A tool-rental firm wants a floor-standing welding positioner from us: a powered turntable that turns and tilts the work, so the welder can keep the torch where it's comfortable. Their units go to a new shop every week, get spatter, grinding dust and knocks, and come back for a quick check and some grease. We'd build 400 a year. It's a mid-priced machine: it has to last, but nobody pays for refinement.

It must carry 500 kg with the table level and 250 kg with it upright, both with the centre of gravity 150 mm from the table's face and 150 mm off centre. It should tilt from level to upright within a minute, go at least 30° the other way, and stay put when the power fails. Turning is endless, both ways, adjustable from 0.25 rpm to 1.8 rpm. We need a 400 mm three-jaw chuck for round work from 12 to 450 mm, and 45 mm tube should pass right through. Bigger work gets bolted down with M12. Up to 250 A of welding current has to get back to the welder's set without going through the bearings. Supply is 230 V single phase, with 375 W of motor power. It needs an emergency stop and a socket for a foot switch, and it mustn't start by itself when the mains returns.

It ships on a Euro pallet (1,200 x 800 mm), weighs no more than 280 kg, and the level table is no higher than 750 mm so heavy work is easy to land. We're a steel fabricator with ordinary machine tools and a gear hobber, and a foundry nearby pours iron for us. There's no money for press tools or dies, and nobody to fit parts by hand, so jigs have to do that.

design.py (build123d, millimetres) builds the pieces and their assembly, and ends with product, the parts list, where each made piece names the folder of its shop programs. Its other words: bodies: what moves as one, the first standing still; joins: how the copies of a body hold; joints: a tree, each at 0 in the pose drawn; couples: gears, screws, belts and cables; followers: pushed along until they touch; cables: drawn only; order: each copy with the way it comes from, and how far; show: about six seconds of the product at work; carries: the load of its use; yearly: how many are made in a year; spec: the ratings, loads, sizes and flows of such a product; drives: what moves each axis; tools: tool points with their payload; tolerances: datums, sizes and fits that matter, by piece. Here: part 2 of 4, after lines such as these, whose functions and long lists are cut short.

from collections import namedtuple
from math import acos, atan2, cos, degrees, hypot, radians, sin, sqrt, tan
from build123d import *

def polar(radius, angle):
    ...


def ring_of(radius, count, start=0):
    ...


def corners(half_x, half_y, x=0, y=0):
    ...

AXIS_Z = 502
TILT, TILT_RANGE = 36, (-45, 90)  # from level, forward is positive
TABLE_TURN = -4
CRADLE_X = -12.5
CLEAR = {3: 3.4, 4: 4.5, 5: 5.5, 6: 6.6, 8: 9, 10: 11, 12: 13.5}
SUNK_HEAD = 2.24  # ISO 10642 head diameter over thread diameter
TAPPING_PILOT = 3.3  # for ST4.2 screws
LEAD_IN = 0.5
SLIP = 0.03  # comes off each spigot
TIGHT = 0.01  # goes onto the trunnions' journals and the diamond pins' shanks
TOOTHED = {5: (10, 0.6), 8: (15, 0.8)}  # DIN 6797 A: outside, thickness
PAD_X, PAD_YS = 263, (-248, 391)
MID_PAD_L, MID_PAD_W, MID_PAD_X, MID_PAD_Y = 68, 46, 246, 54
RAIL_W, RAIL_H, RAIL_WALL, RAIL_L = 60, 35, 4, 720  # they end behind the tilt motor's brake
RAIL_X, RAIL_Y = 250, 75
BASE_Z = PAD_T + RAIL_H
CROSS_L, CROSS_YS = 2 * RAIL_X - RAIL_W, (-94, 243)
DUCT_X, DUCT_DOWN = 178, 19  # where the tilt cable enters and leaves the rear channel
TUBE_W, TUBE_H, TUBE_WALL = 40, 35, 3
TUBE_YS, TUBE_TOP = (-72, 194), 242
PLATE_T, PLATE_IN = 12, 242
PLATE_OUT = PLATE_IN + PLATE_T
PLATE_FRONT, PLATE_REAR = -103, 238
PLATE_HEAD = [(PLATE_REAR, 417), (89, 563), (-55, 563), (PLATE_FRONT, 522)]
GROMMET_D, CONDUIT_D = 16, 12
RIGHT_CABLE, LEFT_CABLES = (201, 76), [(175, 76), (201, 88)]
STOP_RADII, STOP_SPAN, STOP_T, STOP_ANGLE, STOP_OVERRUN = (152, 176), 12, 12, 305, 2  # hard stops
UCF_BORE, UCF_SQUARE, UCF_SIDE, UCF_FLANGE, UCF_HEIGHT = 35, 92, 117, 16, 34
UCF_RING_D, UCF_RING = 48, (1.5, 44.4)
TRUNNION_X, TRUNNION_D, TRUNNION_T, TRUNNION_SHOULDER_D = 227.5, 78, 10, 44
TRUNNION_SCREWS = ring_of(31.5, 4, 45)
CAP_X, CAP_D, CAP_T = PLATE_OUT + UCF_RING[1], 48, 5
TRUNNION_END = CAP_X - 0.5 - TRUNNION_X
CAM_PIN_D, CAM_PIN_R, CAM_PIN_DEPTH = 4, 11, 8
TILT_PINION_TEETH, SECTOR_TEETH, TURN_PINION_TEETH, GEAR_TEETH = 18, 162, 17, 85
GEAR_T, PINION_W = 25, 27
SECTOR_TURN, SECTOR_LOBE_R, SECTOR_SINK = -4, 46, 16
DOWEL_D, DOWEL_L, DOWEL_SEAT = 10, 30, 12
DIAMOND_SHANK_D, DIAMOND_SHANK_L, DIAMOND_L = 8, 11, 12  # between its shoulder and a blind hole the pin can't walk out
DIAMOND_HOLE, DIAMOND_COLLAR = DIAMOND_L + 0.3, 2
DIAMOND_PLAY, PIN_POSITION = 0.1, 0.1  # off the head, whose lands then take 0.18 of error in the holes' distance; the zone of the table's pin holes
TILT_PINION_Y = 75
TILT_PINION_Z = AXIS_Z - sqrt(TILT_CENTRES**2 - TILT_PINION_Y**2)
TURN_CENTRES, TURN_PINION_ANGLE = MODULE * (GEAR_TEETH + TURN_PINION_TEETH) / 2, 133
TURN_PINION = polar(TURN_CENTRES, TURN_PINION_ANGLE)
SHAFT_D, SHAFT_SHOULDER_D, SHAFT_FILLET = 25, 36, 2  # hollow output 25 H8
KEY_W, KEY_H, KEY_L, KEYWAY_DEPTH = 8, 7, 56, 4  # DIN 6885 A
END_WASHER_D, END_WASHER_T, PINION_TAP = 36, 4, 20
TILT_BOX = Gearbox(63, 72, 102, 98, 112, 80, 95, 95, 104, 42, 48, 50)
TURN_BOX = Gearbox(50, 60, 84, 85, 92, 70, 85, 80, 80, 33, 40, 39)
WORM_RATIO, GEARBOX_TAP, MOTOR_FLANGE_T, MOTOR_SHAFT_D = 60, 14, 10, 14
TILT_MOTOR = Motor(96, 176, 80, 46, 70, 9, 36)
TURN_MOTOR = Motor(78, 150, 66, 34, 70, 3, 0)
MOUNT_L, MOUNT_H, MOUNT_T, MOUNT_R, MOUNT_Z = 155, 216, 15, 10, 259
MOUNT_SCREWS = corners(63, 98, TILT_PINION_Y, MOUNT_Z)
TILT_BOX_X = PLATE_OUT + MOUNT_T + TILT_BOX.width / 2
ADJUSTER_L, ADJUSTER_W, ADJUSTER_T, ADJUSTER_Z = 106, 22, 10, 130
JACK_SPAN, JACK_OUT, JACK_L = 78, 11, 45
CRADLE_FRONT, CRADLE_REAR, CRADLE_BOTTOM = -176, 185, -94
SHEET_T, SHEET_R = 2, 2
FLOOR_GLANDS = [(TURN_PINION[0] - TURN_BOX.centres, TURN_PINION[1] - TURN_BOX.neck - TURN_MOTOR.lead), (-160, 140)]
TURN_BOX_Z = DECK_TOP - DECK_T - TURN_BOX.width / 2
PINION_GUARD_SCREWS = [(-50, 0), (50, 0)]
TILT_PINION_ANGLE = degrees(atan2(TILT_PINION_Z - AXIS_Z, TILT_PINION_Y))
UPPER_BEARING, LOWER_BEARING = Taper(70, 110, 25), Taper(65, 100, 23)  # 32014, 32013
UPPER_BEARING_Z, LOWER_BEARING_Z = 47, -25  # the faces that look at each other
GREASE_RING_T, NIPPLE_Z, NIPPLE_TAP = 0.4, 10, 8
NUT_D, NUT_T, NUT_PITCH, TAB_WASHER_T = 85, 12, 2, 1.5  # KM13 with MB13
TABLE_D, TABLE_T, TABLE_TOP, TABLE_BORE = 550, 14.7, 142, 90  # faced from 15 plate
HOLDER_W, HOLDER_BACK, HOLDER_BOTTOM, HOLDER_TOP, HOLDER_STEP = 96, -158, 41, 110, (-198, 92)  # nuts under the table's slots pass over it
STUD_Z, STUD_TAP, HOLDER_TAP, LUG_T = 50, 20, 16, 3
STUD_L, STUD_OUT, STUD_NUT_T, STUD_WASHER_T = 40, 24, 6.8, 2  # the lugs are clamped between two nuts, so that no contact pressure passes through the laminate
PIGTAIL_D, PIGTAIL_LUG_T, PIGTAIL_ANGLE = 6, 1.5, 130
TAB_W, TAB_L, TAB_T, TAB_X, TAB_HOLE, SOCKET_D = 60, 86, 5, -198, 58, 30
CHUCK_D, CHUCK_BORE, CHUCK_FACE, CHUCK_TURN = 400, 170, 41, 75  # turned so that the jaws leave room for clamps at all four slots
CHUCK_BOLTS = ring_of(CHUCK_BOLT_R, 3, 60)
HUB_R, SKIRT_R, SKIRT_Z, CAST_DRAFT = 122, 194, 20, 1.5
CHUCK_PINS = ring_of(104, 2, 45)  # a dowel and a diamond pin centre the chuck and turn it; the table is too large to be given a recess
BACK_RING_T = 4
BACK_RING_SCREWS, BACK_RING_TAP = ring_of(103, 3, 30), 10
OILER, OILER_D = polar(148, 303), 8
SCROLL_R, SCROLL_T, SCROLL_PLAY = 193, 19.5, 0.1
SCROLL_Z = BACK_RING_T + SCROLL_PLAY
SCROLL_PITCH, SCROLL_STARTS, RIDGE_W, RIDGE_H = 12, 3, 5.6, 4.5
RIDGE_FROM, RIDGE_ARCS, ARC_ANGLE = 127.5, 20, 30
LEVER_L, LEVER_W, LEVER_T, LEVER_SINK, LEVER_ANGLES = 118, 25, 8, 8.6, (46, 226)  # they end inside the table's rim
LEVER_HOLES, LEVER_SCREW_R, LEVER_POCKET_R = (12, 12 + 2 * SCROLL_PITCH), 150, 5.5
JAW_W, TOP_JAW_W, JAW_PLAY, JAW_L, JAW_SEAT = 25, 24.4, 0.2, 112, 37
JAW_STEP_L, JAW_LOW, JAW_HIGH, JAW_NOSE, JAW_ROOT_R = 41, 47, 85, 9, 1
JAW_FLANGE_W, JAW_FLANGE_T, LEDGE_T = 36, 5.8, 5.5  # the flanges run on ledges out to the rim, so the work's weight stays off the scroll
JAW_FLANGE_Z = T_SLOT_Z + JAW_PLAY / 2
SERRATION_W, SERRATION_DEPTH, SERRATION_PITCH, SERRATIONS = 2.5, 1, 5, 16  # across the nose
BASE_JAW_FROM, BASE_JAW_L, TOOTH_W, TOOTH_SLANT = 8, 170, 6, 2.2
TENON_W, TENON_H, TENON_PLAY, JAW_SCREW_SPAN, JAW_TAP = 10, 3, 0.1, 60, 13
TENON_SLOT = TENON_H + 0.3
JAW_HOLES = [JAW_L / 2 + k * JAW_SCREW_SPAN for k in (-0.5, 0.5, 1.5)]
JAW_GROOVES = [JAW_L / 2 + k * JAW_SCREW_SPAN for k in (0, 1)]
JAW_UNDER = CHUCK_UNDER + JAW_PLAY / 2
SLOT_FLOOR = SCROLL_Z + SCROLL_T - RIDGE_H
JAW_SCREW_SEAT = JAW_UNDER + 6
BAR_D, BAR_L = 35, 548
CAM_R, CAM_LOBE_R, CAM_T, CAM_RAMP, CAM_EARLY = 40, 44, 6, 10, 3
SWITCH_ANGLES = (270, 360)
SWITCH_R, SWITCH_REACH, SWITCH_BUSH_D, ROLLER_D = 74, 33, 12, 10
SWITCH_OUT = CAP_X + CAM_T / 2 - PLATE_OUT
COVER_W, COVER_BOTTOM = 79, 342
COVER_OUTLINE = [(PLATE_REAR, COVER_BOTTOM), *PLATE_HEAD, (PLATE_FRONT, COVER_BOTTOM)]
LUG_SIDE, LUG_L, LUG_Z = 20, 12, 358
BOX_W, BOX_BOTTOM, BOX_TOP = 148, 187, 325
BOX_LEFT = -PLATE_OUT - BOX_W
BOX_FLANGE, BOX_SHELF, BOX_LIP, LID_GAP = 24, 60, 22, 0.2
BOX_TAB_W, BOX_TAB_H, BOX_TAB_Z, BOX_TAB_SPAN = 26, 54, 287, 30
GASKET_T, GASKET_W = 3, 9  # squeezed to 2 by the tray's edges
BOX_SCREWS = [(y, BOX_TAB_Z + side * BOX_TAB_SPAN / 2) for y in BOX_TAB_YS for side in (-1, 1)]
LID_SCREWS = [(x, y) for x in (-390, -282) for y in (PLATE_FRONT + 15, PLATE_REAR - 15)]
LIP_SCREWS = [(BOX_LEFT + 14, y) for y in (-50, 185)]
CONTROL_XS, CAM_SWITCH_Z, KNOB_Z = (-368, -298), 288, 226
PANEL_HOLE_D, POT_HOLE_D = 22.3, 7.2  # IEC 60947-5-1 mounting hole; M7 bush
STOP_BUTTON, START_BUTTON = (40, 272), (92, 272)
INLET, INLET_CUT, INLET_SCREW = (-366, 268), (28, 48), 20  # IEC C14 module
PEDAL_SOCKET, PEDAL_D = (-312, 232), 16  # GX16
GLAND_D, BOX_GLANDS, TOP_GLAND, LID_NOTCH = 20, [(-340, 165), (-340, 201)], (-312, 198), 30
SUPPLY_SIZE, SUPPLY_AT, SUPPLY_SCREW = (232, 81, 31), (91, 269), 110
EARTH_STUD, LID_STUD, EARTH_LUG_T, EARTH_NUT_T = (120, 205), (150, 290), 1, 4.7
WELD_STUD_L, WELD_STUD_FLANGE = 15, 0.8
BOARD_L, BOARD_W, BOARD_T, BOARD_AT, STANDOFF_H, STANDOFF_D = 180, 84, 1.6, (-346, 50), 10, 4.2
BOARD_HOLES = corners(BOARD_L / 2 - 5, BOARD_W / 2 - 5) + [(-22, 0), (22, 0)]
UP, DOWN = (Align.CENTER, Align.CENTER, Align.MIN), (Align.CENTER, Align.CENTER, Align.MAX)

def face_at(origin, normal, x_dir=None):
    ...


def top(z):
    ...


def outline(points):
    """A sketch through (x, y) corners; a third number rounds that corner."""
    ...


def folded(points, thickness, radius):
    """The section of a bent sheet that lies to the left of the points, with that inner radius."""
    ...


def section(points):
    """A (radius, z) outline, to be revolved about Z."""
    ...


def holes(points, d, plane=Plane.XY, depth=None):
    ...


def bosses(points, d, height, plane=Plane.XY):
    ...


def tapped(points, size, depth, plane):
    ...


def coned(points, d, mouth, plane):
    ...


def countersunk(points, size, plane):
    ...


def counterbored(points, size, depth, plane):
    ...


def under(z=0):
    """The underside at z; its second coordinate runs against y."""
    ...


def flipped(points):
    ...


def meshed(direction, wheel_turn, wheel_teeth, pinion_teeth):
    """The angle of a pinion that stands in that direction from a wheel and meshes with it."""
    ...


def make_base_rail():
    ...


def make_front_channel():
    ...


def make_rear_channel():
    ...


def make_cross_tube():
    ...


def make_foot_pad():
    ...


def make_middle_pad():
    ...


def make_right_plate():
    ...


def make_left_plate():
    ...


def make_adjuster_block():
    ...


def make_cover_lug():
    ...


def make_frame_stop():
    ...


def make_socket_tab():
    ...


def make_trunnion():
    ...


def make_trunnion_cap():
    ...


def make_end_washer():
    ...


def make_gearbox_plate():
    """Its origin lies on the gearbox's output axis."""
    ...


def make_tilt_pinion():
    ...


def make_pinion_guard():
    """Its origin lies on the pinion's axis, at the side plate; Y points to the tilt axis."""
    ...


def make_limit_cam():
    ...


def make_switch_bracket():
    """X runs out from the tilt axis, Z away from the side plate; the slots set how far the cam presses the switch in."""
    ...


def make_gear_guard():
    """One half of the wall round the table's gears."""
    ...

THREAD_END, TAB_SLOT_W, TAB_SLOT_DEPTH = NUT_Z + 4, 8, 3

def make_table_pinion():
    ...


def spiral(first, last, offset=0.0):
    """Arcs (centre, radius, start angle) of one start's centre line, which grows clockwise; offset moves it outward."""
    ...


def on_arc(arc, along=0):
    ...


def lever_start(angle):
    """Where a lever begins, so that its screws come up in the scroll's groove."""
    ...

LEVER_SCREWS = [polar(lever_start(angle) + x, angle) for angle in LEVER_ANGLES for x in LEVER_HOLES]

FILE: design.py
def make_scroll():
    with BuildPart() as part:
        with BuildSketch():
            Circle(SCROLL_R)
            Circle(HUB_R + SCROLL_PLAY, mode=Mode.SUBTRACT)
        extrude(amount=SCROLL_T - RIDGE_H)
        with BuildSketch(mode=Mode.PRIVATE) as ridge:
            with BuildLine():
                inner, outer = spiral(0, RIDGE_ARCS, -RIDGE_W / 2), spiral(0, RIDGE_ARCS, RIDGE_W / 2)
                for arc in inner + outer:
                    CenterArc(*arc, -ARC_ANGLE)
                SagittaArc(on_arc(inner[0]), on_arc(outer[0]), RIDGE_W / 2)
                SagittaArc(on_arc(outer[-1], ARC_ANGLE), on_arc(inner[-1], ARC_ANGLE), RIDGE_W / 2)
            make_face()
        with BuildSketch(top(SCROLL_T - RIDGE_H)):
            with PolarLocations(0, SCROLL_STARTS):
                add(ridge.sketch)
        extrude(amount=RIDGE_H)
        with BuildSketch():
            for angle in LEVER_ANGLES:
                with PolarLocations(lever_start(angle) - SCROLL_PLAY, 1, angle):
                    RectangleRounded(LEVER_L, LEVER_W + 2 * SCROLL_PLAY, LEVER_POCKET_R, align=(Align.MIN, Align.CENTER))
        extrude(amount=LEVER_SINK, mode=Mode.SUBTRACT)
        holes(LEVER_SCREWS, 6)
    return part.part


def make_chuck_lever():
    with BuildPart() as part:
        extrude(outline([(0, -LEVER_W / 2, 6), (LEVER_L, -LEVER_W / 2, 11), (LEVER_L, LEVER_W / 2, 11), (0, LEVER_W / 2, 6)]), LEVER_T, dir=(0, 0, 1))
        countersunk([(x, 0) for x in LEVER_HOLES], 6, under())
    return part.part


def make_back_ring():
    """It keeps the scroll in the body."""
    with BuildPart() as part:
        with BuildSketch():
            Circle(SCROLL_R)
            Circle(CHUCK_BORE / 2, mode=Mode.SUBTRACT)
        extrude(amount=BACK_RING_T)
        holes(CHUCK_BOLTS + CHUCK_PINS, CLEAR[10])
        countersunk(flipped(BACK_RING_SCREWS), 4, under())
    return part.part


FIRST_TOOTH = (RIDGE_FROM + SCROLL_PITCH / 2 - BAR_D / 2) % SCROLL_PITCH + SCROLL_PITCH
TEETH = [FIRST_TOOTH + k * SCROLL_PITCH for k in range(13)]
TOOTH_TIP = SLOT_FLOOR + 0.4


def tooth_flanks(x):
    """(centre, radius) of the tooth's hollow and its round flank, which suit the scroll's outermost and innermost turn."""
    return [((x + way * TOOTH_W / 2 - polar(r, TOOTH_SLANT)[0], -polar(r, TOOTH_SLANT)[1]), r) for way, r in ((-1, SCROLL_R), (1, HUB_R))]


def on_flank(flank, y):
    (cx, cy), radius = flank
    return cx + sqrt(radius**2 - (y - cy) ** 2), y


def make_base_jaw():
    """X runs outward from the top jaw's nose."""
    half, lengthwise = JAW_W / 2, (Align.MIN, Align.CENTER, Align.MIN)
    with BuildPart() as part:
        with Locations((BASE_JAW_FROM, 0, JAW_UNDER)):
            Box(BASE_JAW_L, JAW_W, JAW_SEAT - JAW_UNDER, align=lengthwise)
        with Locations((BASE_JAW_FROM, 0, JAW_FLANGE_Z)):
            Box(BASE_JAW_L, JAW_FLANGE_W, JAW_FLANGE_T, align=lengthwise)
        with BuildSketch(top(TOOTH_TIP)):
            for x in TEETH:
                with BuildLine():
                    for flank in tooth_flanks(x):
                        ThreePointArc(*(on_flank(flank, y) for y in (-half, 0, half)))
                    for y in (-half, half):
                        Line(*(on_flank(flank, y) for flank in tooth_flanks(x)))
                make_face()
        extrude(amount=JAW_UNDER - TOOTH_TIP, dir=(0, 0, 1))
        with Locations(*((x, 0, JAW_SEAT) for x in JAW_GROOVES)):
            Box(TENON_W, JAW_FLANGE_W, TENON_SLOT, align=DOWN, mode=Mode.SUBTRACT)
        counterbored([(x, 0) for x in JAW_HOLES], 6, JAW_SCREW_SEAT - TOOTH_TIP, under(TOOTH_TIP))
    return part.part


def make_top_jaw():
    tenon = (TENON_W - TENON_PLAY) / 2
    with BuildPart() as part:
        steps = [(0, 0), (JAW_L / 2 - tenon, 0), (JAW_L / 2 - tenon, -TENON_H), (JAW_L / 2 + tenon, -TENON_H), (JAW_L / 2 + tenon, 0), (JAW_L, 0), (JAW_L, JAW_LOW), (JAW_STEP_L, JAW_LOW, JAW_ROOT_R), (JAW_STEP_L, JAW_HIGH), (0, JAW_HIGH)]
        extrude(Plane.XZ * outline(steps), TOP_JAW_W / 2, both=True)
        chamfer(part.edges().filter_by(Axis.Z).group_by(Axis.X)[0], JAW_NOSE)
        with Locations(*((0, 0, k * SERRATION_PITCH) for k in range(1, SERRATIONS + 1))):
            Box(2 * SERRATION_DEPTH, TOP_JAW_W, SERRATION_W, mode=Mode.SUBTRACT)
        tapped([(x, 0) for x in JAW_HOLES[:2]], 6, JAW_TAP, under())
    return part.part


def work_bar():
    with BuildPart() as part:
        Cylinder(BAR_D / 2, BAR_L, align=UP)
    return part.part


# ---------------------------------------------------------------- covers and control box

COVER_BAND_W = COVER_W - SHEET_T


def make_cover_band():
    """Drawn in (y, z); Z runs from the cover's face to the side plate."""
    with BuildPart() as part:
        extrude(folded(COVER_OUTLINE, SHEET_T, 5 - SHEET_T), COVER_BAND_W, dir=(0, 0, 1))
        holes([(LUG_Z, COVER_BAND_W - LUG_SIDE / 2)], CLEAR[5], Plane.YZ)
    return part.part


def make_cover_face():
    with BuildPart() as part:
        extrude(outline([COVER_OUTLINE[0], *((*p, 5) for p in PLATE_HEAD), COVER_OUTLINE[-1]]), SHEET_T, dir=(0, 0, 1))
    return part.part


BOARD_SPOTS = [(BOARD_AT[0] - y, BOARD_AT[1] + x) for x, y in BOARD_HOLES]


def make_control_box():
    """A tray whose edges butt on the side plate on the right, and on the lid's gasket on the left."""
    bend, rim = SHEET_T + SHEET_R, BOX_TOP - SHEET_T
    front, rear = face_at((0, PLATE_FRONT, 0), (0, -1, 0), (1, 0, 0)), face_at((0, PLATE_REAR - SHEET_T, 0), (0, -1, 0), (1, 0, 0))
    with BuildPart() as part:
        tray = [(PLATE_FRONT + BOX_FLANGE, rim), (PLATE_FRONT, rim), (PLATE_FRONT, BOX_BOTTOM), (PLATE_REAR, BOX_BOTTOM), (PLATE_REAR, rim), (PLATE_REAR - BOX_SHELF, rim)]
        extrude(Plane.YZ.offset(BOX_LEFT + bend) * folded(tray, SHEET_T, SHEET_R), BOX_W - bend, dir=(1, 0, 0))
        holes([*((x, CAM_SWITCH_Z) for x in CONTROL_XS), (CONTROL_XS[1], KNOB_Z)], PANEL_HOLE_D, front, SHEET_T)
        holes([(CONTROL_XS[0], KNOB_Z)], POT_HOLE_D, front, SHEET_T)
        holes([PEDAL_SOCKET], PEDAL_D + 0.2, rear, SHEET_T)
        holes([(INLET[0] + way * INLET_SCREW, INLET[1]) for way in (-1, 1)], TAPPING_PILOT, rear, SHEET_T)
        with BuildSketch(rear):
            with Locations(INLET):
                RectangleRounded(*INLET_CUT, 2)
        extrude(amount=-SHEET_T, mode=Mode.SUBTRACT)
        holes(LID_SCREWS, TAPPING_PILOT, top(rim), SHEET_T)
        holes([TOP_GLAND], GLAND_D + 0.5, top(rim), SHEET_T)
        floor = top(BOX_BOTTOM + SHEET_T)
        holes(LIP_SCREWS, TAPPING_PILOT, floor, SHEET_T)
        holes(BOX_GLANDS, GLAND_D + 0.5, floor, SHEET_T)
        holes(BOARD_SPOTS, STANDOFF_D, floor, SHEET_T)
    return part.part


def make_box_tab():
    with BuildPart() as part:
        Box(BOX_TAB_W, BOX_TAB_H, SHEET_T, align=UP)
        holes([(0, -BOX_TAB_SPAN / 2), (0, BOX_TAB_SPAN / 2)], CLEAR[5])
    return part.part


def make_lid_gasket():
    """A strip of tape between the lid's bends; the tray's floor and top flanges lap the lid."""
    with BuildPart() as part:
        Box(GASKET_W, BOX_TOP - BOX_BOTTOM - 2 * SHEET_R, GASKET_T, align=UP)
    return part.part


def make_box_lid():
    """It slides off to the left, past the gland of the limit switches' leads."""
    lip = BOX_BOTTOM - SHEET_T
    with BuildPart() as part:
        wrap = [(-PLATE_OUT - LID_GAP, BOX_TOP), (BOX_LEFT, BOX_TOP), (BOX_LEFT, lip), (BOX_LEFT + BOX_LIP, lip)]
        extrude(Plane.XZ.offset(-PLATE_FRONT) * folded(wrap, SHEET_T, SHEET_R), PLATE_REAR - PLATE_FRONT, dir=(0, 1, 0))
        holes(LID_SCREWS, CLEAR[4], top(BOX_TOP), SHEET_T)
        with BuildSketch(top(BOX_TOP)):
            with Locations((-PLATE_OUT, TOP_GLAND[1])):
                SlotCenterToCenter(2 * (-PLATE_OUT - TOP_GLAND[0]), LID_NOTCH)
        extrude(amount=-SHEET_T, mode=Mode.SUBTRACT)
        holes(LIP_SCREWS, CLEAR[4], top(BOX_BOTTOM), SHEET_T)
        holes([STOP_BUTTON, START_BUTTON], PANEL_HOLE_D, Plane.YZ.offset(BOX_LEFT + SHEET_T), SHEET_T)
    return part.part


def make_drive_board():
    with BuildPart() as part:
        with BuildSketch():
            RectangleRounded(BOARD_L, BOARD_W, 2)
        extrude(amount=BOARD_T)
        holes(BOARD_HOLES, 3.2)
    return part.part


# ---------------------------------------------------------------- standard parts

HEADS = {3: (5.5, 2.5), 4: (7, 3), 5: (8.5, 4), 6: (10, 5), 8: (13, 6), 10: (16, 8), 12: (18, 10)}  # ISO 4762: head, key


def hexagon(across, height, plane=Plane.XY, mode=Mode.ADD):
    extrude(plane * Face(Wire.make_polygon(ring_of(across / sqrt(3), 6))), height, mode=mode)


def shank(size, length):
    return [(0, -length), (size / 2 - 0.5, -length), (size / 2, 0.5 - length)]


def cap_screw(size, length):
    head, key = HEADS[size]
    with BuildPart() as part:
        revolve(section([*shank(size, length), (size / 2, 0), (head / 2, 0), (head / 2, 0.9 * size), (head / 2 - 0.1 * size, size), (0, size)]), Axis.Z)
        hexagon(key, size, top(0.45 * size), Mode.SUBTRACT)
    return part.part


def sunk_screw(size, length):
    head = SUNK_HEAD * size / 2
    with BuildPart() as part:
        revolve(section([*shank(size, length), (size / 2, size / 2 - head), (head, 0), (0, 0)]), Axis.Z)
        hexagon(0.625 * size, size, top(-0.44 * size), Mode.SUBTRACT)
    return part.part


def pan_screw(size, length, head, height):
    with BuildPart() as part:
        revolve(section([*shank(size, length), (size / 2, 0), (head / 2, 0), (head / 2, height, 0.55 * height), (0, height)]), Axis.Z)
        with Locations((0, 0, height)), PolarLocations(0, 2, angular_range=180):
            Box(head / 2, head / 8, height, mode=Mode.SUBTRACT)
    return part.part


def button_screw(size, length):
    head, rim, height, crown = 0.95 * size, 0.08 * size, 0.55 * size, 0.39 * size
    with BuildPart() as part:
        with BuildSketch(Plane.XZ):
            with BuildLine():
                Polyline((crown, height), (0, height), *shank(size, length), (size / 2, 0), (head, 0), (head, rim))
                RadiusArc((crown, height), (head, rim), 1.1 * size)
            make_face()
        revolve(axis=Axis.Z)
        hexagon(0.625 * size, size, top(0.22 * size), Mode.SUBTRACT)
    return part.part


def hex_bolt(size, length, across, height):
    with BuildPart() as part:
        revolve(section([*shank(size, length), (size / 2, 0), (0, 0)]), Axis.Z)
        hexagon(across, height)
    return part.part


def rod(size, length):
    with BuildPart() as part:
        Cylinder(size / 2, length, align=DOWN)
        chamfer(part.edges().filter_by(GeomType.CIRCLE), 0.5)
    return part.part


def ring(bore, outside, height):
    with BuildPart() as part:
        Cylinder(outside / 2, height, align=UP)
        Hole(bore / 2)
    return part.part


def thin_nut(size, across, height):
    with BuildPart() as part:
        hexagon(across, height)
        Hole(size / 2)
    return part.part


def toothed_washer(size):
    outside, thickness = TOOTHED[size]
    with BuildPart() as part:
        add(ring(size + 0.3, outside, thickness))
        with PolarLocations(outside / 2, 8):
            Box(2.4, 1.4, thickness, align=UP, mode=Mode.SUBTRACT)
    return part.part


def dowel(d, length):
    with BuildPart() as part:
        Cylinder(d / 2, length, align=UP)
        chamfer(part.edges().filter_by(GeomType.CIRCLE), d / 10)
    return part.part


def make_diamond_pin():
    """It stands on its shoulder; the head is relieved along X, so that it only clocks what the round dowel places."""
    with BuildPart() as part:
        add(dowel(DOWEL_D - DIAMOND_PLAY, DIAMOND_L))
        with BuildSketch(top(DIAMOND_COLLAR)):
            Circle(DOWEL_D)
            Polygon((4, 0), (0, 7), (-4, 0), (0, -7), align=None, mode=Mode.SUBTRACT)
        extrude(amount=DIAMOND_L, mode=Mode.SUBTRACT)
        bosses([(0, 0)], DIAMOND_SHANK_D + TIGHT, DIAMOND_SHANK_L, under())
        chamfer(part.edges().sort_by(Axis.Z)[0], LEAD_IN)
    return part.part


def make_weld_stud():
    with BuildPart() as part:
        bosses([(0, 0)], 6.5, WELD_STUD_FLANGE)
        bosses([(0, 0)], 5, WELD_STUD_L)
    return part.part


def make_key():
    with BuildPart() as part:
        with BuildSketch(Plane.YZ.offset(SHAFT_D / 2 - KEYWAY_DEPTH)):
            SlotOverall(KEY_L, KEY_W, rotation=90)
        extrude(amount=KEY_H)
    return part.part


def make_bearing_housing():
    with BuildPart() as part:
        with BuildSketch():
            RectangleRounded(UCF_SIDE, UCF_SIDE, 12.5)
        extrude(amount=UCF_FLANGE - 4)
        bolts = corners(UCF_SQUARE / 2, UCF_SQUARE / 2)
        bosses(bolts, 24.6, UCF_FLANGE)
        with PolarLocations(0, 2, 45, 180):
            Box(UCF_SQUARE * sqrt(2) - 20, 5, UCF_FLANGE - 1, align=UP)
        revolve(section([(0, 0), (47, 0), (44, UCF_HEIGHT, 2), (0, UCF_HEIGHT)]), Axis.Z)
        holes([(0, 0)], UCF_RING_D + 0.1)
        holes([(0, 0)], 72, top(UCF_HEIGHT), 5)
        holes([(0, 0)], 62, top(UCF_HEIGHT), 8)
        holes([(0, 0)], 72, under(), 9)
        holes(bolts, 14)
        holes([(0, 0)], 3, face_at((*polar(46, 170), 27), (*polar(1, 170), 0)), 6)
    return part.part


TAPER_ANGLE = 14


def raceway(bearing, z, side):
    """The radius of the cup's (1) or the cone's (-1) raceway."""
    return (bearing.bore + bearing.outside) / 4 + side * (bearing.outside - bearing.bore) / 10 + (z - bearing.width / 2) * tan(radians(TAPER_ANGLE))


def taper_cup(bearing):
    high = bearing.width - 6
    with BuildPart() as part:
        revolve(section([(raceway(bearing, 0, 1), 0), (bearing.outside / 2 - 1, 0), (bearing.outside / 2, 1), (bearing.outside / 2, high), (raceway(bearing, high, 1), high)]), Axis.Z)
    return part.part


def taper_cone(bearing):
    bore, high = bearing.bore / 2, bearing.width
    roller = (bearing.outside - bearing.bore) / 10 * cos(radians(TAPER_ANGLE))
    with BuildPart() as part:
        revolve(section([(bore, 0.5), (raceway(bearing, 0.5, -1) + 0.3, 0.5), (raceway(bearing, high, -1) + 0.3, high), (bore + 1, high), (bore, high - 1)]), Axis.Z)
        with Locations((0, 0, high / 2 - 1)), PolarLocations(raceway(bearing, high / 2 - 1, 0), 24):
            Cylinder(roller - 0.03, high - 9, rotation=(0, TAPER_ANGLE, 0))
    return part.part


def lip_seal(shaft, outside, height):
    lip, rim = shaft / 2, outside / 2
    with BuildPart() as part:
        revolve(section([(rim, 0), (rim, height), (lip + 1, height), (lip + 1, 5), (lip - 0.3, 3), (lip + 1, 1), (lip + 3.5, 1), (lip + 3.5, height - 2.5), (rim - 2.5, height - 2.5), (rim - 2.5, 0)]), Axis.Z)
    return part.part


def make_grease_ring():
    """Clamped under the lower cone; its lip runs on the cup's face."""
    bore, lip, reach = LOWER_BEARING.bore / 2 + 0.1, LOWER_BEARING.outside / 2 - 1, 6
    with BuildPart() as part:
        revolve(section([(bore, 0), (bore, -GREASE_RING_T), (lip, -GREASE_RING_T), (lip, reach), (lip - GREASE_RING_T, reach), (lip - GREASE_RING_T, 0)]), Axis.Z)
    return part.part


def make_grease_nipple():
    with BuildPart() as part:
        revolve(section([(0, -5.5), (3, -5.5), (3, 3), (2.2, 3), (2.2, 6), (3.25, 7.5), (2.2, 10), (0, 10)]), Axis.Z)
        hexagon(7, 3)
    return part.part


def make_lock_nut():
    with BuildPart() as part:
        add(ring(LOWER_BEARING.bore, NUT_D, NUT_T))
        with PolarLocations(NUT_D / 2, 4):
            Box(6, 7, NUT_T, align=UP, mode=Mode.SUBTRACT)
    return part.part


def make_tab_washer():  # its outer tab is bent into the nut after the bearings are set, but is drawn bent from the start
    with BuildPart() as part:
        add(ring(LOWER_BEARING.bore + 0.2, NUT_D - 6, TAB_WASHER_T))
        with Locations((LOWER_BEARING.bore / 2, 0)):
            Box(2 * TAB_SLOT_DEPTH - 1, TAB_SLOT_W - 0.4, TAB_WASHER_T, align=UP)
        with Locations((0, 0, -4)), PolarLocations(NUT_D / 2 - 2, 1):
            Box(TAB_WASHER_T, 6, 4 + TAB_WASHER_T, align=UP)
        with PolarLocations(NUT_D / 2 - 3, 1):
            Box(3, 6, TAB_WASHER_T, align=UP)
    return part.part


# ---------------------------------------------------------------- bought drives

WORM_SHAFT_D, RAIL_T, GEARHEAD_L = 20, 16, 50


def hub_r(box):
    return box.spigot / 4 + 2.5


def worm_plane(box, x):
    """Across the worm, looking toward the motor."""
    return face_at((x, box.centres, 0), (1, 0, 0), (0, 1, 0))


def gearbox_case(box):
    half, side, middle, height = box.half, box.width / 2, (box.top - box.half) / 2, box.top + box.half
    core, ears = box.width - 2 * RAIL_T, corners(box.cap / 2 - 2, box.cap / 2 - 2)
    with BuildPart() as part:
        for way in (-1, 1):
            rail = way * (side - RAIL_T / 2)
            with Locations((0, middle, rail)):
                Box(2 * half, height, RAIL_T)
            with Locations((0, middle, way * side)):
                Box(2 * half - 8, height - 8, 6, mode=Mode.SUBTRACT)
            with Locations((-half, middle - 4, rail), (half, middle - 4, rail)):
                Box(6, height - 82, 9, mode=Mode.SUBTRACT)
            with Locations((0, box.top, rail), (0, -half, rail)):
                Box(2 * half - 70, 6, 9, mode=Mode.SUBTRACT)
            with Locations(*((-half, y + k, rail) for y in (box.top - 23, 22 - half) for k in (-11, 11))):
                Box(6, 7, 8, mode=Mode.SUBTRACT)
            for y in (box.top - 23, 22 - half):
                holes([(0, 0)], 8, face_at((-half, y, rail), (-1, 0, 0)), 14)
            for x in (22 - half, half - 22):
                holes([(0, 0)], 8, face_at((x, box.top, rail), (0, 1, 0)), 14)
        with Locations((0, -8)):
            Box(2 * half - 4, box.top + 6, core, align=(Align.CENTER, Align.MIN, Align.CENTER))
        with Locations((-18, box.top - 2)), Locations(*((0, 0, k * core / 6) for k in range(-2, 3))):
            Box(half - 10, 5, core / 6 - 3, mode=Mode.SUBTRACT)
        with BuildSketch(*(top(k * core / 6) for k in range(-2, 3))):
            RectangleRounded(2 * half - 3, 2 * half - 3, 26)
        extrude(amount=1.2, both=True)
        Cylinder(box.circle / 2 + 8, box.width)
        Cylinder((box.spigot - SLIP) / 2, box.width + 8)
        with Locations((0, box.top - 19, side), (18, box.top - 19, side), (half / 2, 11 - half, side)):
            Box(4, 16, 3, align=DOWN)
        lugs = ring_of(box.circle / 2 + 12, 6, 30)
        bosses(lugs, 14, 3, top(side - 3))
        bosses(lugs, 9, 4, top(side))
        holes(lugs, 4.5, top(side + 4), 3)
        holes(ring_of(box.circle / 2, 8, 45), 7, top(side), 9)
        holes(ring_of(box.circle / 2, 4, 45), 8, under(-side), GEARBOX_TAP)
        front = worm_plane(box, -half)
        bosses([(0, 0)], box.cap + 7, 3, front)
        bosses(ears, 12, 3, front)
        holes(ears, 6, front.offset(8), 8)
        for plug in (face_at((2 - half, box.centres - box.cap / 2 - 14, -8), (-1, 0, 0)), face_at((24, box.top - 2, 0), (0, 1, 0))):
            bosses([(0, 0)], 19, 3, plug)
            hexagon(6, 4, plug.offset(-1), Mode.SUBTRACT)
        bosses([(0, 0)], box.cap + 16, box.neck - half, worm_plane(box, half - 3))
        with BuildSketch(worm_plane(box, box.neck)):
            RectangleRounded(box.flange, box.flange, 8)
        extrude(amount=-MOTOR_FLANGE_T)
        bosses(corners(box.holes, box.holes), 12, 2, worm_plane(box, box.neck - MOTOR_FLANGE_T - 2))
        holes(corners(box.holes, box.holes), 6, worm_plane(box, box.neck), MOTOR_FLANGE_T + 2)
        holes([(0, 0)], box.cap, worm_plane(box, half - 8), 2 * half)
        holes([(0, 0)], WORM_SHAFT_D + 6, worm_plane(box, box.neck), box.neck)
        holes([(0, 0)], box.cap + 2, worm_plane(box, box.neck), 4)
        Cylinder(box.wheel_r + 2, 30, mode=Mode.SUBTRACT)
        holes([(0, 0)], box.spigot - 12)
    return part.part


def gearbox_hub(box):
    with BuildPart() as part:
        Cylinder(hub_r(box), box.hub)
        Hole(SHAFT_D / 2)
        for mouth in (top(box.hub / 2), under(-box.hub / 2)):
            coned([(0, 0)], SHAFT_D, SHAFT_D + 2 * SHAFT_FILLET, mouth)
        Box(SHAFT_D / 2 - KEYWAY_DEPTH + KEY_H + 0.3, KEY_W, box.hub, align=(Align.MIN, Align.CENTER, Align.CENTER), mode=Mode.SUBTRACT)
    return part.part


def gearbox_wheel(box):
    with BuildPart() as part:
        Cylinder(box.wheel_r, 24)
        chamfer(part.edges().filter_by(GeomType.CIRCLE), 3)
        Hole(hub_r(box))
    return part.part


def gearbox_worm(box):
    """Along Z, with its hollow end toward the motor."""
    crest, shaft = box.centres - box.wheel_r - 0.3, WORM_SHAFT_D / 2
    thread = [point for k in range(-3, 4) for point in ((crest - 4, 6 * k - 2.4), (crest, 6 * k - 0.9), (crest, 6 * k + 0.9), (crest - 4, 6 * k + 2.4))]
    with BuildPart() as part:
        revolve(section([(0, 14 - box.half), (shaft, 14 - box.half), (shaft, 28.1 - box.half), (shaft + 2, 28.1 - box.half), (shaft + 2, 31 - box.half), *thread,
                         (shaft + 2, box.half - 25), (shaft + 2, box.half - 22.2), (shaft, box.half - 22.2), (shaft, box.half - 8), (shaft + 2.5, box.half - 8), (shaft + 2.5, box.neck - 5), (0, box.neck - 5)]), Axis.Z)
        holes([(0, 0)], MOTOR_SHAFT_D + SLIP, top(box.neck), 32)
        with Locations((0, 0, box.neck)):
            Box(MOTOR_SHAFT_D / 2 + 2.3, 5, 32, align=(Align.MIN, Align.CENTER, Align.MAX), mode=Mode.SUBTRACT)
    return part.part


def gearbox_cap(box):
    with BuildPart() as part:
        Cylinder(box.cap / 2, 12, align=UP)
        holes([(0, 0)], box.cap - 5, under(), 9)
    return part.part


def make_rating_plate():
    with BuildPart() as part:
        with BuildSketch():
            RectangleRounded(42, 25, 2)
        extrude(amount=0.8)
    return part.part

def gearbox_seal(box):
    return lip_seal(2 * hub_r(box), box.spigot - 12, 7)


def wheel_bearing(box):
    return ring(2 * hub_r(box) + 0.05, box.spigot - 12, 15)


def worm_bearing(box):
    return ring(WORM_SHAFT_D + 0.05, box.cap, 14)


def motor_case(motor, box):
    """The flange's face is z = 0; the lead leaves toward -y."""
    radius = motor.d / 2
    with BuildPart() as part:
        with BuildSketch():
            RectangleRounded(box.flange, box.flange, 8)
        extrude(amount=-8)
        spigot = (box.cap + 2 - SLIP) / 2
        revolve(section([(0, 3), (spigot, 3), (spigot, -4), (radius, -4), (radius, -motor.length, 2), (0, -motor.length)]), Axis.Z)
        lead = face_at((0, 2 - radius, -motor.lead), (0, -1, 0))
        bosses([(0, 0)], 20, 14, lead)
        holes(corners(box.holes, box.holes), CLEAR[6])
        holes([(0, 0)], MOTOR_SHAFT_D + 0.05, top(3), 20)
        holes([(0, 0)], motor.d - 16, top(-16), GEARHEAD_L - 26)
        holes([(0, 0)], motor.d - 22, top(-GEARHEAD_L), motor.length - GEARHEAD_L - 4)
        holes([(0, 0)], 36, top(5 - motor.length), 5)
        holes([(0, 0)], 10.05, top(-20), GEARHEAD_L)
    return part.part


def motor_end(motor):
    """The tapered end bell with its two brush caps."""
    end = -motor.length - motor.cap_l
    with BuildPart() as part:
        revolve(section([(18, -motor.length), (motor.cap_d / 2 + 1, -motor.length), (motor.cap_d / 2 - 2, end, 5), (0, end), (0, end + 4), (5.03, end + 4), (5.03, end + 13), (18, end + 13)]), Axis.Z)
        if motor.brake_l:
            holes([(0, 0)], 10.06, under(end), 5)
        for way in (-1, 1):
            brush_cap = face_at((way * (motor.cap_d / 2 - 3), 0, end + motor.cap_l / 2), (way, 0, 0))
            bosses([(0, 0)], 20, 4, brush_cap)
            holes([(0, 0)], 15, brush_cap.offset(4), 4)
    return part.part


def motor_brake(motor):
    """It grips the armature's shaft, which runs on into it; drawn without its disc and springs."""
    end, radius = -motor.length - motor.cap_l, motor.cap_d / 2 - 7
    back = end - motor.brake_l
    with BuildPart() as part:
        revolve(section([(5.05, end), (radius, end), (radius, back, 3), (0, back), (0, back + 4), (5.05, back + 4)]), Axis.Z)
    return part.part


def motor_armature(motor):
    iron, end = motor.d / 2 - 11.5, 5 - motor.length - motor.cap_l
    with BuildPart() as part:
        revolve(section([(0, -20), (5, -20), (5, -GEARHEAD_L - 1), (iron - 8, -GEARHEAD_L - 4), (iron, -GEARHEAD_L - 16), (iron, 22 - motor.length), (iron - 8, 10 - motor.length), (14, 8 - motor.length), (14, end + 14), (5, end + 14), (5, end - motor.brake_l), (0, end - motor.brake_l)]), Axis.Z)
    return part.part


def motor_shaft(motor):
    """The planet carrier with the output shaft and its key."""
    with BuildPart() as part:
        revolve(section([(0, 30), (MOTOR_SHAFT_D / 2, 30), (MOTOR_SHAFT_D / 2, -16.2), (motor.d / 2 - 12, -16.2), (motor.d / 2 - 12, -19.8), (0, -19.8)]), Axis.Z)
        bosses(ring_of(motor.d / 4 - 1.6, 3), motor.d / 2 - 13.8, 16, top(-35.8))
        with Locations((0, 0, 8)):
            Box(MOTOR_SHAFT_D / 2 + 2, 5, 20, align=(Align.MIN, Align.CENTER, Align.MIN))
    return part.part


# ---------------------------------------------------------------- bought electrics: the panel's face is z = 0

COLLAR_D, COLLAR_L, STEM_D = 22, 14, 8
CAM_BLOCK_L, CONTACT_BLOCK_L, INLET_L, POT_L = 56, 44, 44, 13


def operator_collar():
    bosses([(0, 0)], COLLAR_D, COLLAR_L, under())
    holes([(0, 0)], STEM_D + 0.1)
    holes([(0, 0)], STEM_D + 4, under(-COLLAR_L), 9)


def operator_stem(length):
    bosses([(0, 0)], STEM_D, length + 5.1, top(-5.1))
    bosses([(0, 0)], STEM_D + 3, 2, under(-5.1))
    bosses([(0, 0)], STEM_D - 2, COLLAR_L + 10, under())


def make_cam_switch_head():
    with BuildPart() as part:
        with BuildSketch():
            RectangleRounded(48, 48, 4)
        extrude(amount=6)
        with BuildSketch(top(6)):
            RectangleRounded(44, 44, 2.5)
        extrude(amount=-1, mode=Mode.SUBTRACT)
        operator_collar()
    return part.part


def make_cam_switch_plate():
    with BuildPart() as part:
        with BuildSketch(top(5)):
            RectangleRounded(44, 44, 2.5)
            Circle(6, mode=Mode.SUBTRACT)
        extrude(amount=1)
        with Locations((0, 0, 6)), PolarLocations(18, 3, 45, 135):
            Box(4, 0.8, 0.6, mode=Mode.SUBTRACT)
    return part.part


def make_cam_switch_handle():
    with BuildPart() as part:
        with Locations((0, 0, 6.1)):
            Cone(14, 12, 11, align=UP)
        extrude(Plane.YZ * outline([(12, 8), (9, 29, 3), (-8, 29, 6), (-27, 24, 2), (-27, 10), (-12, 8)]), 6, both=True)
        holes([(0, 0)], 5, top(29), 4)
        operator_stem(7)
    return part.part


def switch_block(d, length):
    with BuildPart() as part:
        bosses([(0, 0)], d, length, under(-SHEET_T))
        holes([(0, 0)], COLLAR_D, top(-SHEET_T), COLLAR_L + 2)
        holes([(0, 0)], STEM_D - 1.9, top(0), COLLAR_L + 15)
    return part.part


def bezel():
    with BuildPart() as part:
        Cylinder(15, 9, align=UP)
        chamfer(part.edges().sort_by(Axis.Z)[-1], 1.5)
        operator_collar()
    return part.part


def make_selector_knob():
    with BuildPart() as part:
        bosses([(0, 0)], 24, 4, top(9.1))
        extrude(Plane.YZ * outline([(12, 11), (11, 25, 2), (-11, 25, 2), (-12, 11)]), 3.5, both=True)
        operator_stem(10)
    return part.part


def make_stop_head():
    with BuildPart() as part:
        Cylinder(22, 2, align=UP)
        Cylinder(15, 10, align=UP)
        operator_collar()
    return part.part


def make_stop_mushroom():
    with BuildPart() as part:
        revolve(section([(0, 14), (11, 14), (11, 20), (20, 22), (20, 32, 7), (0, 33)]), Axis.Z)
        operator_stem(15)
    return part.part


def make_start_cap():
    with BuildPart() as part:
        bosses([(0, 0)], 22, 4, top(13))
        operator_stem(14)
    return part.part


def make_potentiometer():
    with BuildPart() as part:
        bosses([(0, 0)], 24, POT_L, under(-SHEET_T))
        bosses([(0, 0)], 7, 7, top(-SHEET_T))
        holes([(0, 0)], 5.05, top(6), 12)
        holes([(0, 0)], 16, top(-4), 5)
    return part.part


def make_potentiometer_shaft():
    with BuildPart() as part:
        revolve(section([(0, -8.9), (7, -8.9), (7, -4.1), (2.5, -4.1), (2.5, 5.6), (3, 5.6), (3, 16), (0, 16)]), Axis.Z)
    return part.part


def make_speed_knob():
    with BuildPart() as part:
        revolve(section([(0, 20), (9, 20), (10.5, 18.5), (12, 5), (13.5, 4), (13.5, 1), (8, 1), (8, 7), (3, 7), (3, 16), (0, 16)]), Axis.Z)
        holes(ring_of(13.6, 8), 6, top(20), 14)
        holes([(0, 0)], 16, top(20), 1)
    return part.part


def make_speed_knob_cap():
    with BuildPart() as part:
        bosses([(0, 0)], 16, 1.2, top(19))
    return part.part


def make_limit_switch():
    with BuildPart() as part:
        Box(49, 17.5, 24, align=DOWN)
        bosses([(0, 0)], SWITCH_BUSH_D, 16)
        bosses([(-18, 0), (0, 0), (18, 0)], 7, 3, under(-24))
        holes([(0, 0)], 8.1, top(16), 20)
        holes([(0, 0)], 11, top(-2), 8)
    return part.part


def make_limit_plunger():
    with BuildPart() as part:
        bosses([(0, 0)], 8, SWITCH_REACH - ROLLER_D / 2, top(-3))
        bosses([(0, 0)], 10, 2, under(-2))
        with Locations((0, 0, SWITCH_REACH - ROLLER_D / 2)):
            Cylinder(ROLLER_D / 2, 4, rotation=(90, 0, 0))
    return part.part


def make_mains_inlet():
    with BuildPart() as part:
        with BuildSketch():
            RectangleRounded(2 * INLET_SCREW + 10, INLET_CUT[1] + 8, 5)
        extrude(amount=3)
        with BuildSketch():
            RectangleRounded(INLET_CUT[0] - 0.4, INLET_CUT[1] - 0.4, 2)
        extrude(amount=-INLET_L)
        extrude(top(3) * outline([(-12, -21), (12, -21), (12, -10), (7, -5), (-7, -5), (-12, -10)]), 16, dir=(0, 0, -1), mode=Mode.SUBTRACT)
        with Locations((-7, -15, -13), (7, -15, -13), (0, -11, -13)):
            Box(2, 4, 12, align=UP)
        with Locations((0, 15, 3)):
            Box(19, 12, 4, align=UP)
        with Locations((0, 2, 3)):
            Box(22, 7, 1, align=UP)
        holes([(-INLET_SCREW, 0), (INLET_SCREW, 0)], CLEAR[4])
    return part.part


def make_pedal_socket():
    with BuildPart() as part:
        revolve(section([(0, -12), (PEDAL_D / 2, -12), (PEDAL_D / 2, 0), (9.5, 0), (9.5, 2), (7.8, 2), (7.8, 8), (6.3, 8), (6.3, -2), (0, -2)]), Axis.Z)
        bosses([(-3, 0), (3, 0)], 2.4, 8, top(-2))
    return part.part


def make_welding_socket():
    with BuildPart() as part:
        revolve(section([(0, -40), (7, -40), (7, -22), (SOCKET_D / 2, -22), (SOCKET_D / 2, 0), (20, 0), (20, 8, 2), (6.5, 8), (6.5, -18), (0, -18)]), Axis.Z)
    return part.part


def make_gland():  # its insert closes on the cable and takes the pull (a two-hole insert for the limit leads), but is drawn open
    with BuildPart() as part:
        revolve(section([(0, -10), (GLAND_D / 2, -10), (GLAND_D / 2, 7), (12, 7), (12, 27, 5), (0, 27)]), Axis.Z)
        hexagon(24, 5)
        Hole(6.8)
    return part.part


def make_grommet():
    with BuildPart() as part:
        bore = CONDUIT_D / 2 + 0.4
        revolve(section([(bore, -PLATE_T), (GROMMET_D / 2, -PLATE_T), (GROMMET_D / 2, 0), (11, 0), (11, 3, 1.5), (bore + 1, 3), (bore, 2)]), Axis.Z)
    return part.part


def make_power_supply():
    length, width, height = SUPPLY_SIZE
    with BuildPart() as part:
        Box(length, width, 3, align=UP)
        Box(length - 44, width, height, align=UP)
        with Locations(*corners(length / 2 - 15, 24)):
            Box(14, 30, 16, align=UP)
        holes([(-SUPPLY_SCREW, 0), (SUPPLY_SCREW, 0)], CLEAR[5])
    return part.part


def cable_lug(size, thickness, barrel):
    """Its barrel points to -y."""
    with BuildPart() as part:
        Cylinder(size + 1, thickness, align=UP)
        Box(barrel, 2 * size + 2, thickness, align=(Align.CENTER, Align.MAX, Align.MIN))
        with Locations((0, -1.5 * size - 1, barrel / 2)):
            Box(barrel, 2 * size, barrel, align=(Align.CENTER, Align.MAX, Align.CENTER))
        Hole(size / 2 + 0.2)
    return part.part


def make_oiler():
    with BuildPart() as part:
        revolve(section([(2, -9), (OILER_D / 2, -9), (OILER_D / 2, 0), (5.5, 0), (5.5, 2, 1), (2, 2)]), Axis.Z)
    return part.part


# ---------------------------------------------------------------- places


def at(origin, normal=(0, 0, 1), x_dir=None):
    return Location(face_at(origin, normal, x_dir))


def across(x, y=0, z=0):
    """For what is drawn in (y, z), with its thickness toward +x."""
    return at((x, y, z), (1, 0, 0), (0, 1, 0))


def leftward(x, y=0, z=0):
    return at((x, y, z), (-1, 0, 0), (0, -1, 0))


def forward(x, y, z):
    return at((x, y, z), (0, -1, 0), (1, 0, 0))


def rearward(x, y, z):
    return at((x, y, z), (0, 1, 0), (-1, 0, 0))


def downward(x, y, z):
    return at((x, y, z), (0, 0, -1), (1, 0, 0))


def spot(place, x=0, y=0, z=0):
    return list((place * Pos(x, y, z)).position)


def way(place, x=0, y=0, z=1):
    return list((place * Pos(x, y, z)).position - place.position)


TILTED = Pos(0, 0, AXIS_Z) * Rot(TILT, 0, 0)
CRADLE = TILTED * Pos(CRADLE_X, 0, 0)
TABLE = CRADLE * Rot(0, 0, TABLE_TURN)
CHUCK = TABLE * Pos(0, 0, TABLE_TOP) * Rot(0, 0, CHUCK_TURN)
CHUCK_PIN_SEATS = [CHUCK * at((*p, BACK_RING_T), (0, 0, -1), (*p, 0)) for p in CHUCK_PINS]
JAWS = [CHUCK * Rot(0, 0, 120 * k) * Pos(BAR_D / 2, 0, 0) for k in range(3)]
LEVERS = [CHUCK * Rot(0, 0, angle) * Pos(lever_start(angle), 0, SCROLL_Z + LEVER_SINK - LEVER_T) for angle in LEVER_ANGLES]
SECTOR = TILTED * across(TRUNNION_X - GEAR_T) * Rot(0, 0, SECTOR_TURN)
TRUNNIONS = [SECTOR * Pos(0, 0, GEAR_T), TILTED * at((-TRUNNION_X, 0, 0), (-1, 0, 0), (0, 0, 1))]
FLANGE_UNITS = [across(PLATE_OUT, 0, AXIS_Z), leftward(-PLATE_OUT, 0, AXIS_Z)]
CAM = TILTED * across(-CAP_X - CAM_T)
BRACKETS = [at((-PLATE_OUT, 0, AXIS_Z), (-1, 0, 0), (0, *polar(1, angle))) for angle in SWITCH_ANGLES]
SWITCHES = [place * at((SWITCH_R, 0, SWITCH_OUT), (-1, 0, 0), (0, 1, 0)) for place in BRACKETS]
TAPERS = [CRADLE * Pos(0, 0, UPPER_BEARING_Z), CRADLE * downward(0, 0, LOWER_BEARING_Z)]

TILT_DRIVE = across(TILT_BOX_X, TILT_PINION_Y, TILT_PINION_Z)
TILT_SHAFT = TILT_DRIVE * Rot(0, 0, meshed(TILT_PINION_ANGLE, TILT + SECTOR_TURN, SECTOR_TEETH, TILT_PINION_TEETH))
PINION_GUARD = at((PLATE_IN, TILT_PINION_Y, TILT_PINION_Z), (-1, 0, 0), (0, *polar(1, TILT_PINION_ANGLE - 90)))
TURN_DRIVE = CRADLE * at((*TURN_PINION, TURN_BOX_Z), (0, 0, -1), (0, -1, 0))
TURN_SHAFT = CRADLE * at((*TURN_PINION, TURN_BOX_Z), (0, 0, -1), (*polar(1, meshed(TURN_PINION_ANGLE, TABLE_TURN, GEAR_TEETH, TURN_PINION_TEETH)), 0))
TILT_WORM, TURN_WORM = TILT_DRIVE * Location(worm_plane(TILT_BOX, 0)), TURN_DRIVE * Location(worm_plane(TURN_BOX, 0))
TILT_ROTOR, TURN_ROTOR = TILT_WORM * downward(0, 0, TILT_BOX.neck), TURN_WORM * downward(0, 0, TURN_BOX.neck)
TILT_STATOR, TURN_STATOR = TILT_ROTOR * Rot(0, 0, -90), TURN_ROTOR

CAM_SWITCHES = [forward(x, PLATE_FRONT, CAM_SWITCH_Z) for x in CONTROL_XS]
POT, SELECTOR = (forward(x, PLATE_FRONT, KNOB_Z) for x in CONTROL_XS)
STOP, START = leftward(BOX_LEFT, *STOP_BUTTON), leftward(BOX_LEFT, *START_BUTTON)
MAINS, PEDAL = rearward(INLET[0], PLATE_REAR, INLET[1]), rearward(PEDAL_SOCKET[0], PLATE_REAR, PEDAL_SOCKET[1])
SUPPLY, EARTH = leftward(-PLATE_OUT, *SUPPLY_AT), leftward(-PLATE_OUT, *EARTH_STUD) * Rot(0, 0, -90)
# The lid's earth stud is welded on and masked for coating; the lug lies between two nuts
LID_BOND = across(BOX_LEFT + SHEET_T, *LID_STUD)
LID_EARTH = LID_BOND * Pos(0, 0, WELD_STUD_FLANGE + EARTH_NUT_T)
BOARD = Pos(*BOARD_AT, BOX_BOTTOM + STANDOFF_H) * Rot(0, 0, 90)
TAB = Pos(TAB_X, TUBE_YS[1] - 6, TUBE_TOP)
WELDING_SOCKET = TAB * Pos(0, TAB_HOLE, TAB_T)
STUD = CRADLE * rearward(0, HOLDER_BACK, STUD_Z)
RETURN_LUG = STUD * Pos(0, 0, STUD_NUT_T)
PIGTAIL_LUGS = [RETURN_LUG * Pos(0, 0, LUG_T + k * PIGTAIL_LUG_T) * Rot(0, 0, side * PIGTAIL_ANGLE) for k, side in enumerate((1, -1))]
CAP_SEATS = [TILTED * across(CAP_X + CAP_T), CAM * downward(0, 0, 0)]
END_SEATS = [place * Pos(0, 0, box.hub / 2 + END_WASHER_T) for place, box in ((TILT_SHAFT, TILT_BOX), (TURN_SHAFT, TURN_BOX))]
STUD_SEAT = RETURN_LUG * Pos(0, 0, LUG_T + 2 * PIGTAIL_LUG_T)
EARTH_SEATS, BOX_SEATS = [place * Pos(0, 0, EARTH_LUG_T) for place in (EARTH, LID_EARTH)], [leftward(-PLATE_OUT - SHEET_T, *p) for p in BOX_SCREWS]
ON_M5_WASHER, ON_M8_WASHER = (Pos(0, 0, TOOTHED[size][1]) for size in (5, 8))
DUCT_Y, DUCT_Z = CROSS_YS[1] - RAIL_W / 2, BASE_Z - DUCT_DOWN
GROMMETS = [across(PLATE_OUT, *RIGHT_CABLE), *(across(-PLATE_IN, *p) for p in LEFT_CABLES), *(forward(x, DUCT_Y, DUCT_Z) for x in (-DUCT_X, DUCT_X))]
FLOOR_Z = CRADLE_BOTTOM - SHEET_T
GLANDS = [*(CRADLE * downward(*p, FLOOR_Z) for p in FLOOR_GLANDS), *(downward(*p, BOX_BOTTOM) for p in BOX_GLANDS), Pos(*TOP_GLAND, BOX_TOP - SHEET_T)]
LUG_X = -PLATE_OUT - LUG_SIDE / 2

if __name__ == "__main__":
    rail, tube, pad, middle_pad, lug = make_base_rail(), make_cross_tube(), make_foot_pad(), make_middle_pad(), make_cover_lug()
    trunnion, bearing_housing, bearing_ring = make_trunnion(), make_bearing_housing(), ring(UCF_BORE, UCF_RING_D, UCF_RING[1] - UCF_RING[0])
    base_jaw, top_jaw, lever, key, end_washer = make_base_jaw(), make_top_jaw(), make_chuck_lever(), make_key(), make_end_washer()
    bracket, limit_switch, plunger, gland, grommet = make_switch_bracket(), make_limit_switch(), make_limit_plunger(), make_gland(), make_grommet()
    switch_head, switch_plate, switch_handle = make_cam_switch_head(), make_cam_switch_plate(), make_cam_switch_handle()
    m5x8, m6x20, m8x20, m8x25 = cap_screw(5, 8), cap_screw(6, 20), cap_screw(8, 20), cap_screw(8, 25)
    m4_pan, m5_pan, tapping, m8x25_sunk = pan_screw(4, 10, 8, 3.1), pan_screw(5, 10, 9.5, 3.7), pan_screw(4.2, 9.5, 8, 3.4), sunk_screw(8, 25)
    gear_guard, locating_dowel, diamond_pin = make_gear_guard(), dowel(DOWEL_D, DOWEL_L), make_diamond_pin()
    drives = [(TILT_SHAFT, TILT_BOX), (TURN_SHAFT, TURN_BOX)]
    assembly = Compound(children=[
        *[Pos(side * PAD_X, y, 0) * Rot(0, 0, 90 - 90 * side) * pad for side in (-1, 1) for y in PAD_YS],  # Foot pad
        *[Pos(side * MID_PAD_X, MID_PAD_Y, 0) * middle_pad for side in (-1, 1)],  # Middle pad
        *[at((side * RAIL_X, RAIL_Y, BASE_Z), (0, 0, -1), (0, 1, 0)) * rail for side in (-1, 1)],  # Base rail
        downward(0, CROSS_YS[0], BASE_Z) * make_front_channel(),  # Front channel-1
        downward(0, CROSS_YS[1], BASE_Z) * make_rear_channel(),  # Rear channel-1
        across(-PLATE_OUT) * make_left_plate(),  # Left plate-1
        across(PLATE_IN) * make_right_plate(),  # Right plate-1
        *[Pos(0, y, TUBE_TOP - TUBE_H / 2) * tube for y in TUBE_YS],  # Cross tube
        Pos(PLATE_OUT, TILT_PINION_Y, ADJUSTER_Z) * make_adjuster_block(),  # Adjuster block-1
        *[forward(LUG_X, y, LUG_Z) * lug for y in (PLATE_FRONT + SHEET_T + LUG_L, PLATE_REAR - SHEET_T)],  # Cover lug
        TAB * make_socket_tab(),  # Socket tab-1
        across(-PLATE_IN, 0, AXIS_Z) * Rot(0, 0, STOP_ANGLE) * make_frame_stop(),  # Frame stop-1
        *[place * grommet for place in GROMMETS],  # Grommet
        *[place * bearing_housing for place in FLANGE_UNITS],  # Flange bearing
        *[place * Pos(0, 0, UCF_RING[0]) * bearing_ring for place in FLANGE_UNITS],  # Flange bearing ring
        *[place * Pos(*p, UCF_FLANGE) * ring(13, 24, 2.5) for place in FLANGE_UNITS for p in corners(UCF_SQUARE / 2, UCF_SQUARE / 2)],  # Bearing washer
        *[place * Pos(*p, UCF_FLANGE + 2.5) * cap_screw(12, 30) for place in FLANGE_UNITS for p in corners(UCF_SQUARE / 2, UCF_SQUARE / 2)],  # Bearing screw
        *[place * trunnion for place in TRUNNIONS],  # Trunnion
        *[place * Pos(*p, TRUNNION_T) * m8x20 for place in TRUNNIONS for p in TRUNNION_SCREWS],  # Trunnion screw
        TILTED * across(CAP_X) * make_trunnion_cap(),  # Trunnion cap-1
        CAM * make_limit_cam(),  # Limit cam-1
        TRUNNIONS[1] * Pos(CAM_PIN_R, 0, TRUNNION_END - CAM_PIN_DEPTH) * dowel(CAM_PIN_D, 14),  # Cam pin-1
        *[place * toothed_washer(8) for place in (*CAP_SEATS, *END_SEATS)],  # Lock washer
        *[place * ON_M8_WASHER * m8x20 for place in CAP_SEATS],  # Cap screw
        across(PLATE_OUT, TILT_PINION_Y, TILT_PINION_Z) * make_gearbox_plate(),  # Gearbox plate-1
        *[across(PLATE_OUT + MOUNT_T, *p) * ring(8.4, 16, 1.6) for p in MOUNT_SCREWS],  # Plate washer
        *[across(PLATE_OUT + MOUNT_T + 1.6, *p) * m8x25 for p in MOUNT_SCREWS],  # Plate screw
        *[downward(PLATE_OUT + JACK_OUT, TILT_PINION_Y + side * JACK_SPAN / 2, MOUNT_Z - MOUNT_H / 2 - JACK_L) * hex_bolt(8, JACK_L, 13, 5.3) for side in (-1, 1)],  # Jack screw
        TILT_DRIVE * gearbox_case(TILT_BOX),  # Tilt gearbox-1
        TILT_SHAFT * gearbox_hub(TILT_BOX),  # Tilt gearbox hub-1
        TILT_SHAFT * gearbox_wheel(TILT_BOX),  # Tilt worm wheel-1
        TILT_WORM * gearbox_worm(TILT_BOX),  # Tilt worm-1
        TILT_WORM * Pos(0, 0, -TILT_BOX.half) * gearbox_cap(TILT_BOX),  # Tilt gearbox cap-1
        TILT_DRIVE * at((1.5 - TILT_BOX.half, -7, 2), (-1, 0, 0), (0, 0, 1)) * make_rating_plate(),  # Rating plate-1
        *[TILT_DRIVE * Rot(turn, 0, 0) * Pos(0, 0, TILT_BOX.width / 2 - 4) * gearbox_seal(TILT_BOX) for turn in (0, 180)],  # Tilt gearbox seal
        *[TILT_DRIVE * Rot(turn, 0, 0) * Pos(0, 0, TILT_BOX.width / 2 - 20) * wheel_bearing(TILT_BOX) for turn in (0, 180)],  # Tilt wheel bearing
        *[TILT_WORM * Pos(0, 0, z) * worm_bearing(TILT_BOX) for z in (14 - TILT_BOX.half, TILT_BOX.half - 22.1)],  # Tilt worm bearing
        TILT_STATOR * motor_case(TILT_MOTOR, TILT_BOX),  # Tilt motor-1
        TILT_STATOR * motor_end(TILT_MOTOR),  # Tilt motor end-1
        TILT_STATOR * motor_brake(TILT_MOTOR),  # Tilt brake-1
        TILT_ROTOR * motor_armature(TILT_MOTOR),  # Tilt armature-1
        TILT_ROTOR * motor_shaft(TILT_MOTOR),  # Tilt motor shaft-1
        TILT_SHAFT * make_tilt_pinion(),  # Tilt pinion-1
        PINION_GUARD * make_pinion_guard(),  # Pinion guard-1
        *[PINION_GUARD * Pos(*p, SHEET_T) * m5x8 for p in PINION_GUARD_SCREWS],  # Pinion guard screw
        TURN_DRIVE * gearbox_case(TURN_BOX),  # Table gearbox-1
        TURN_SHAFT * gearbox_hub(TURN_BOX),  # Table gearbox hub-1
        TURN_SHAFT * gearbox_wheel(TURN_BOX),  # Table worm wheel-1
        TURN_WORM * gearbox_worm(TURN_BOX),  # Table worm-1
        TURN_WORM * Pos(0, 0, -TURN_BOX.half) * gearbox_cap(TURN_BOX),  # Table gearbox cap-1
        *[TURN_DRIVE * Rot(turn, 0, 0) * Pos(0, 0, TURN_BOX.width / 2 - 4) * gearbox_seal(TURN_BOX) for turn in (0, 180)],  # Table gearbox seal
        *[TURN_DRIVE * Rot(turn, 0, 0) * Pos(0, 0, TURN_BOX.width / 2 - 20) * wheel_bearing(TURN_BOX) for turn in (0, 180)],  # Table wheel bearing
        *[TURN_WORM * Pos(0, 0, z) * worm_bearing(TURN_BOX) for z in (14 - TURN_BOX.half, TURN_BOX.half - 22.1)],  # Table worm bearing
        TURN_STATOR * motor_case(TURN_MOTOR, TURN_BOX),  # Table motor-1
        TURN_STATOR * motor_end(TURN_MOTOR),  # Table motor end-1
        TURN_ROTOR * motor_armature(TURN_MOTOR),  # Table armature-1
        TURN_ROTOR * motor_shaft(TURN_MOTOR),  # Table motor shaft-1
        TURN_SHAFT * make_table_pinion(),  # Table pinion-1
        *[place * key for place, box in drives],  # Key
        *[place * Pos(0, 0, box.hub / 2) * end_washer for place, box in drives],  # End washer
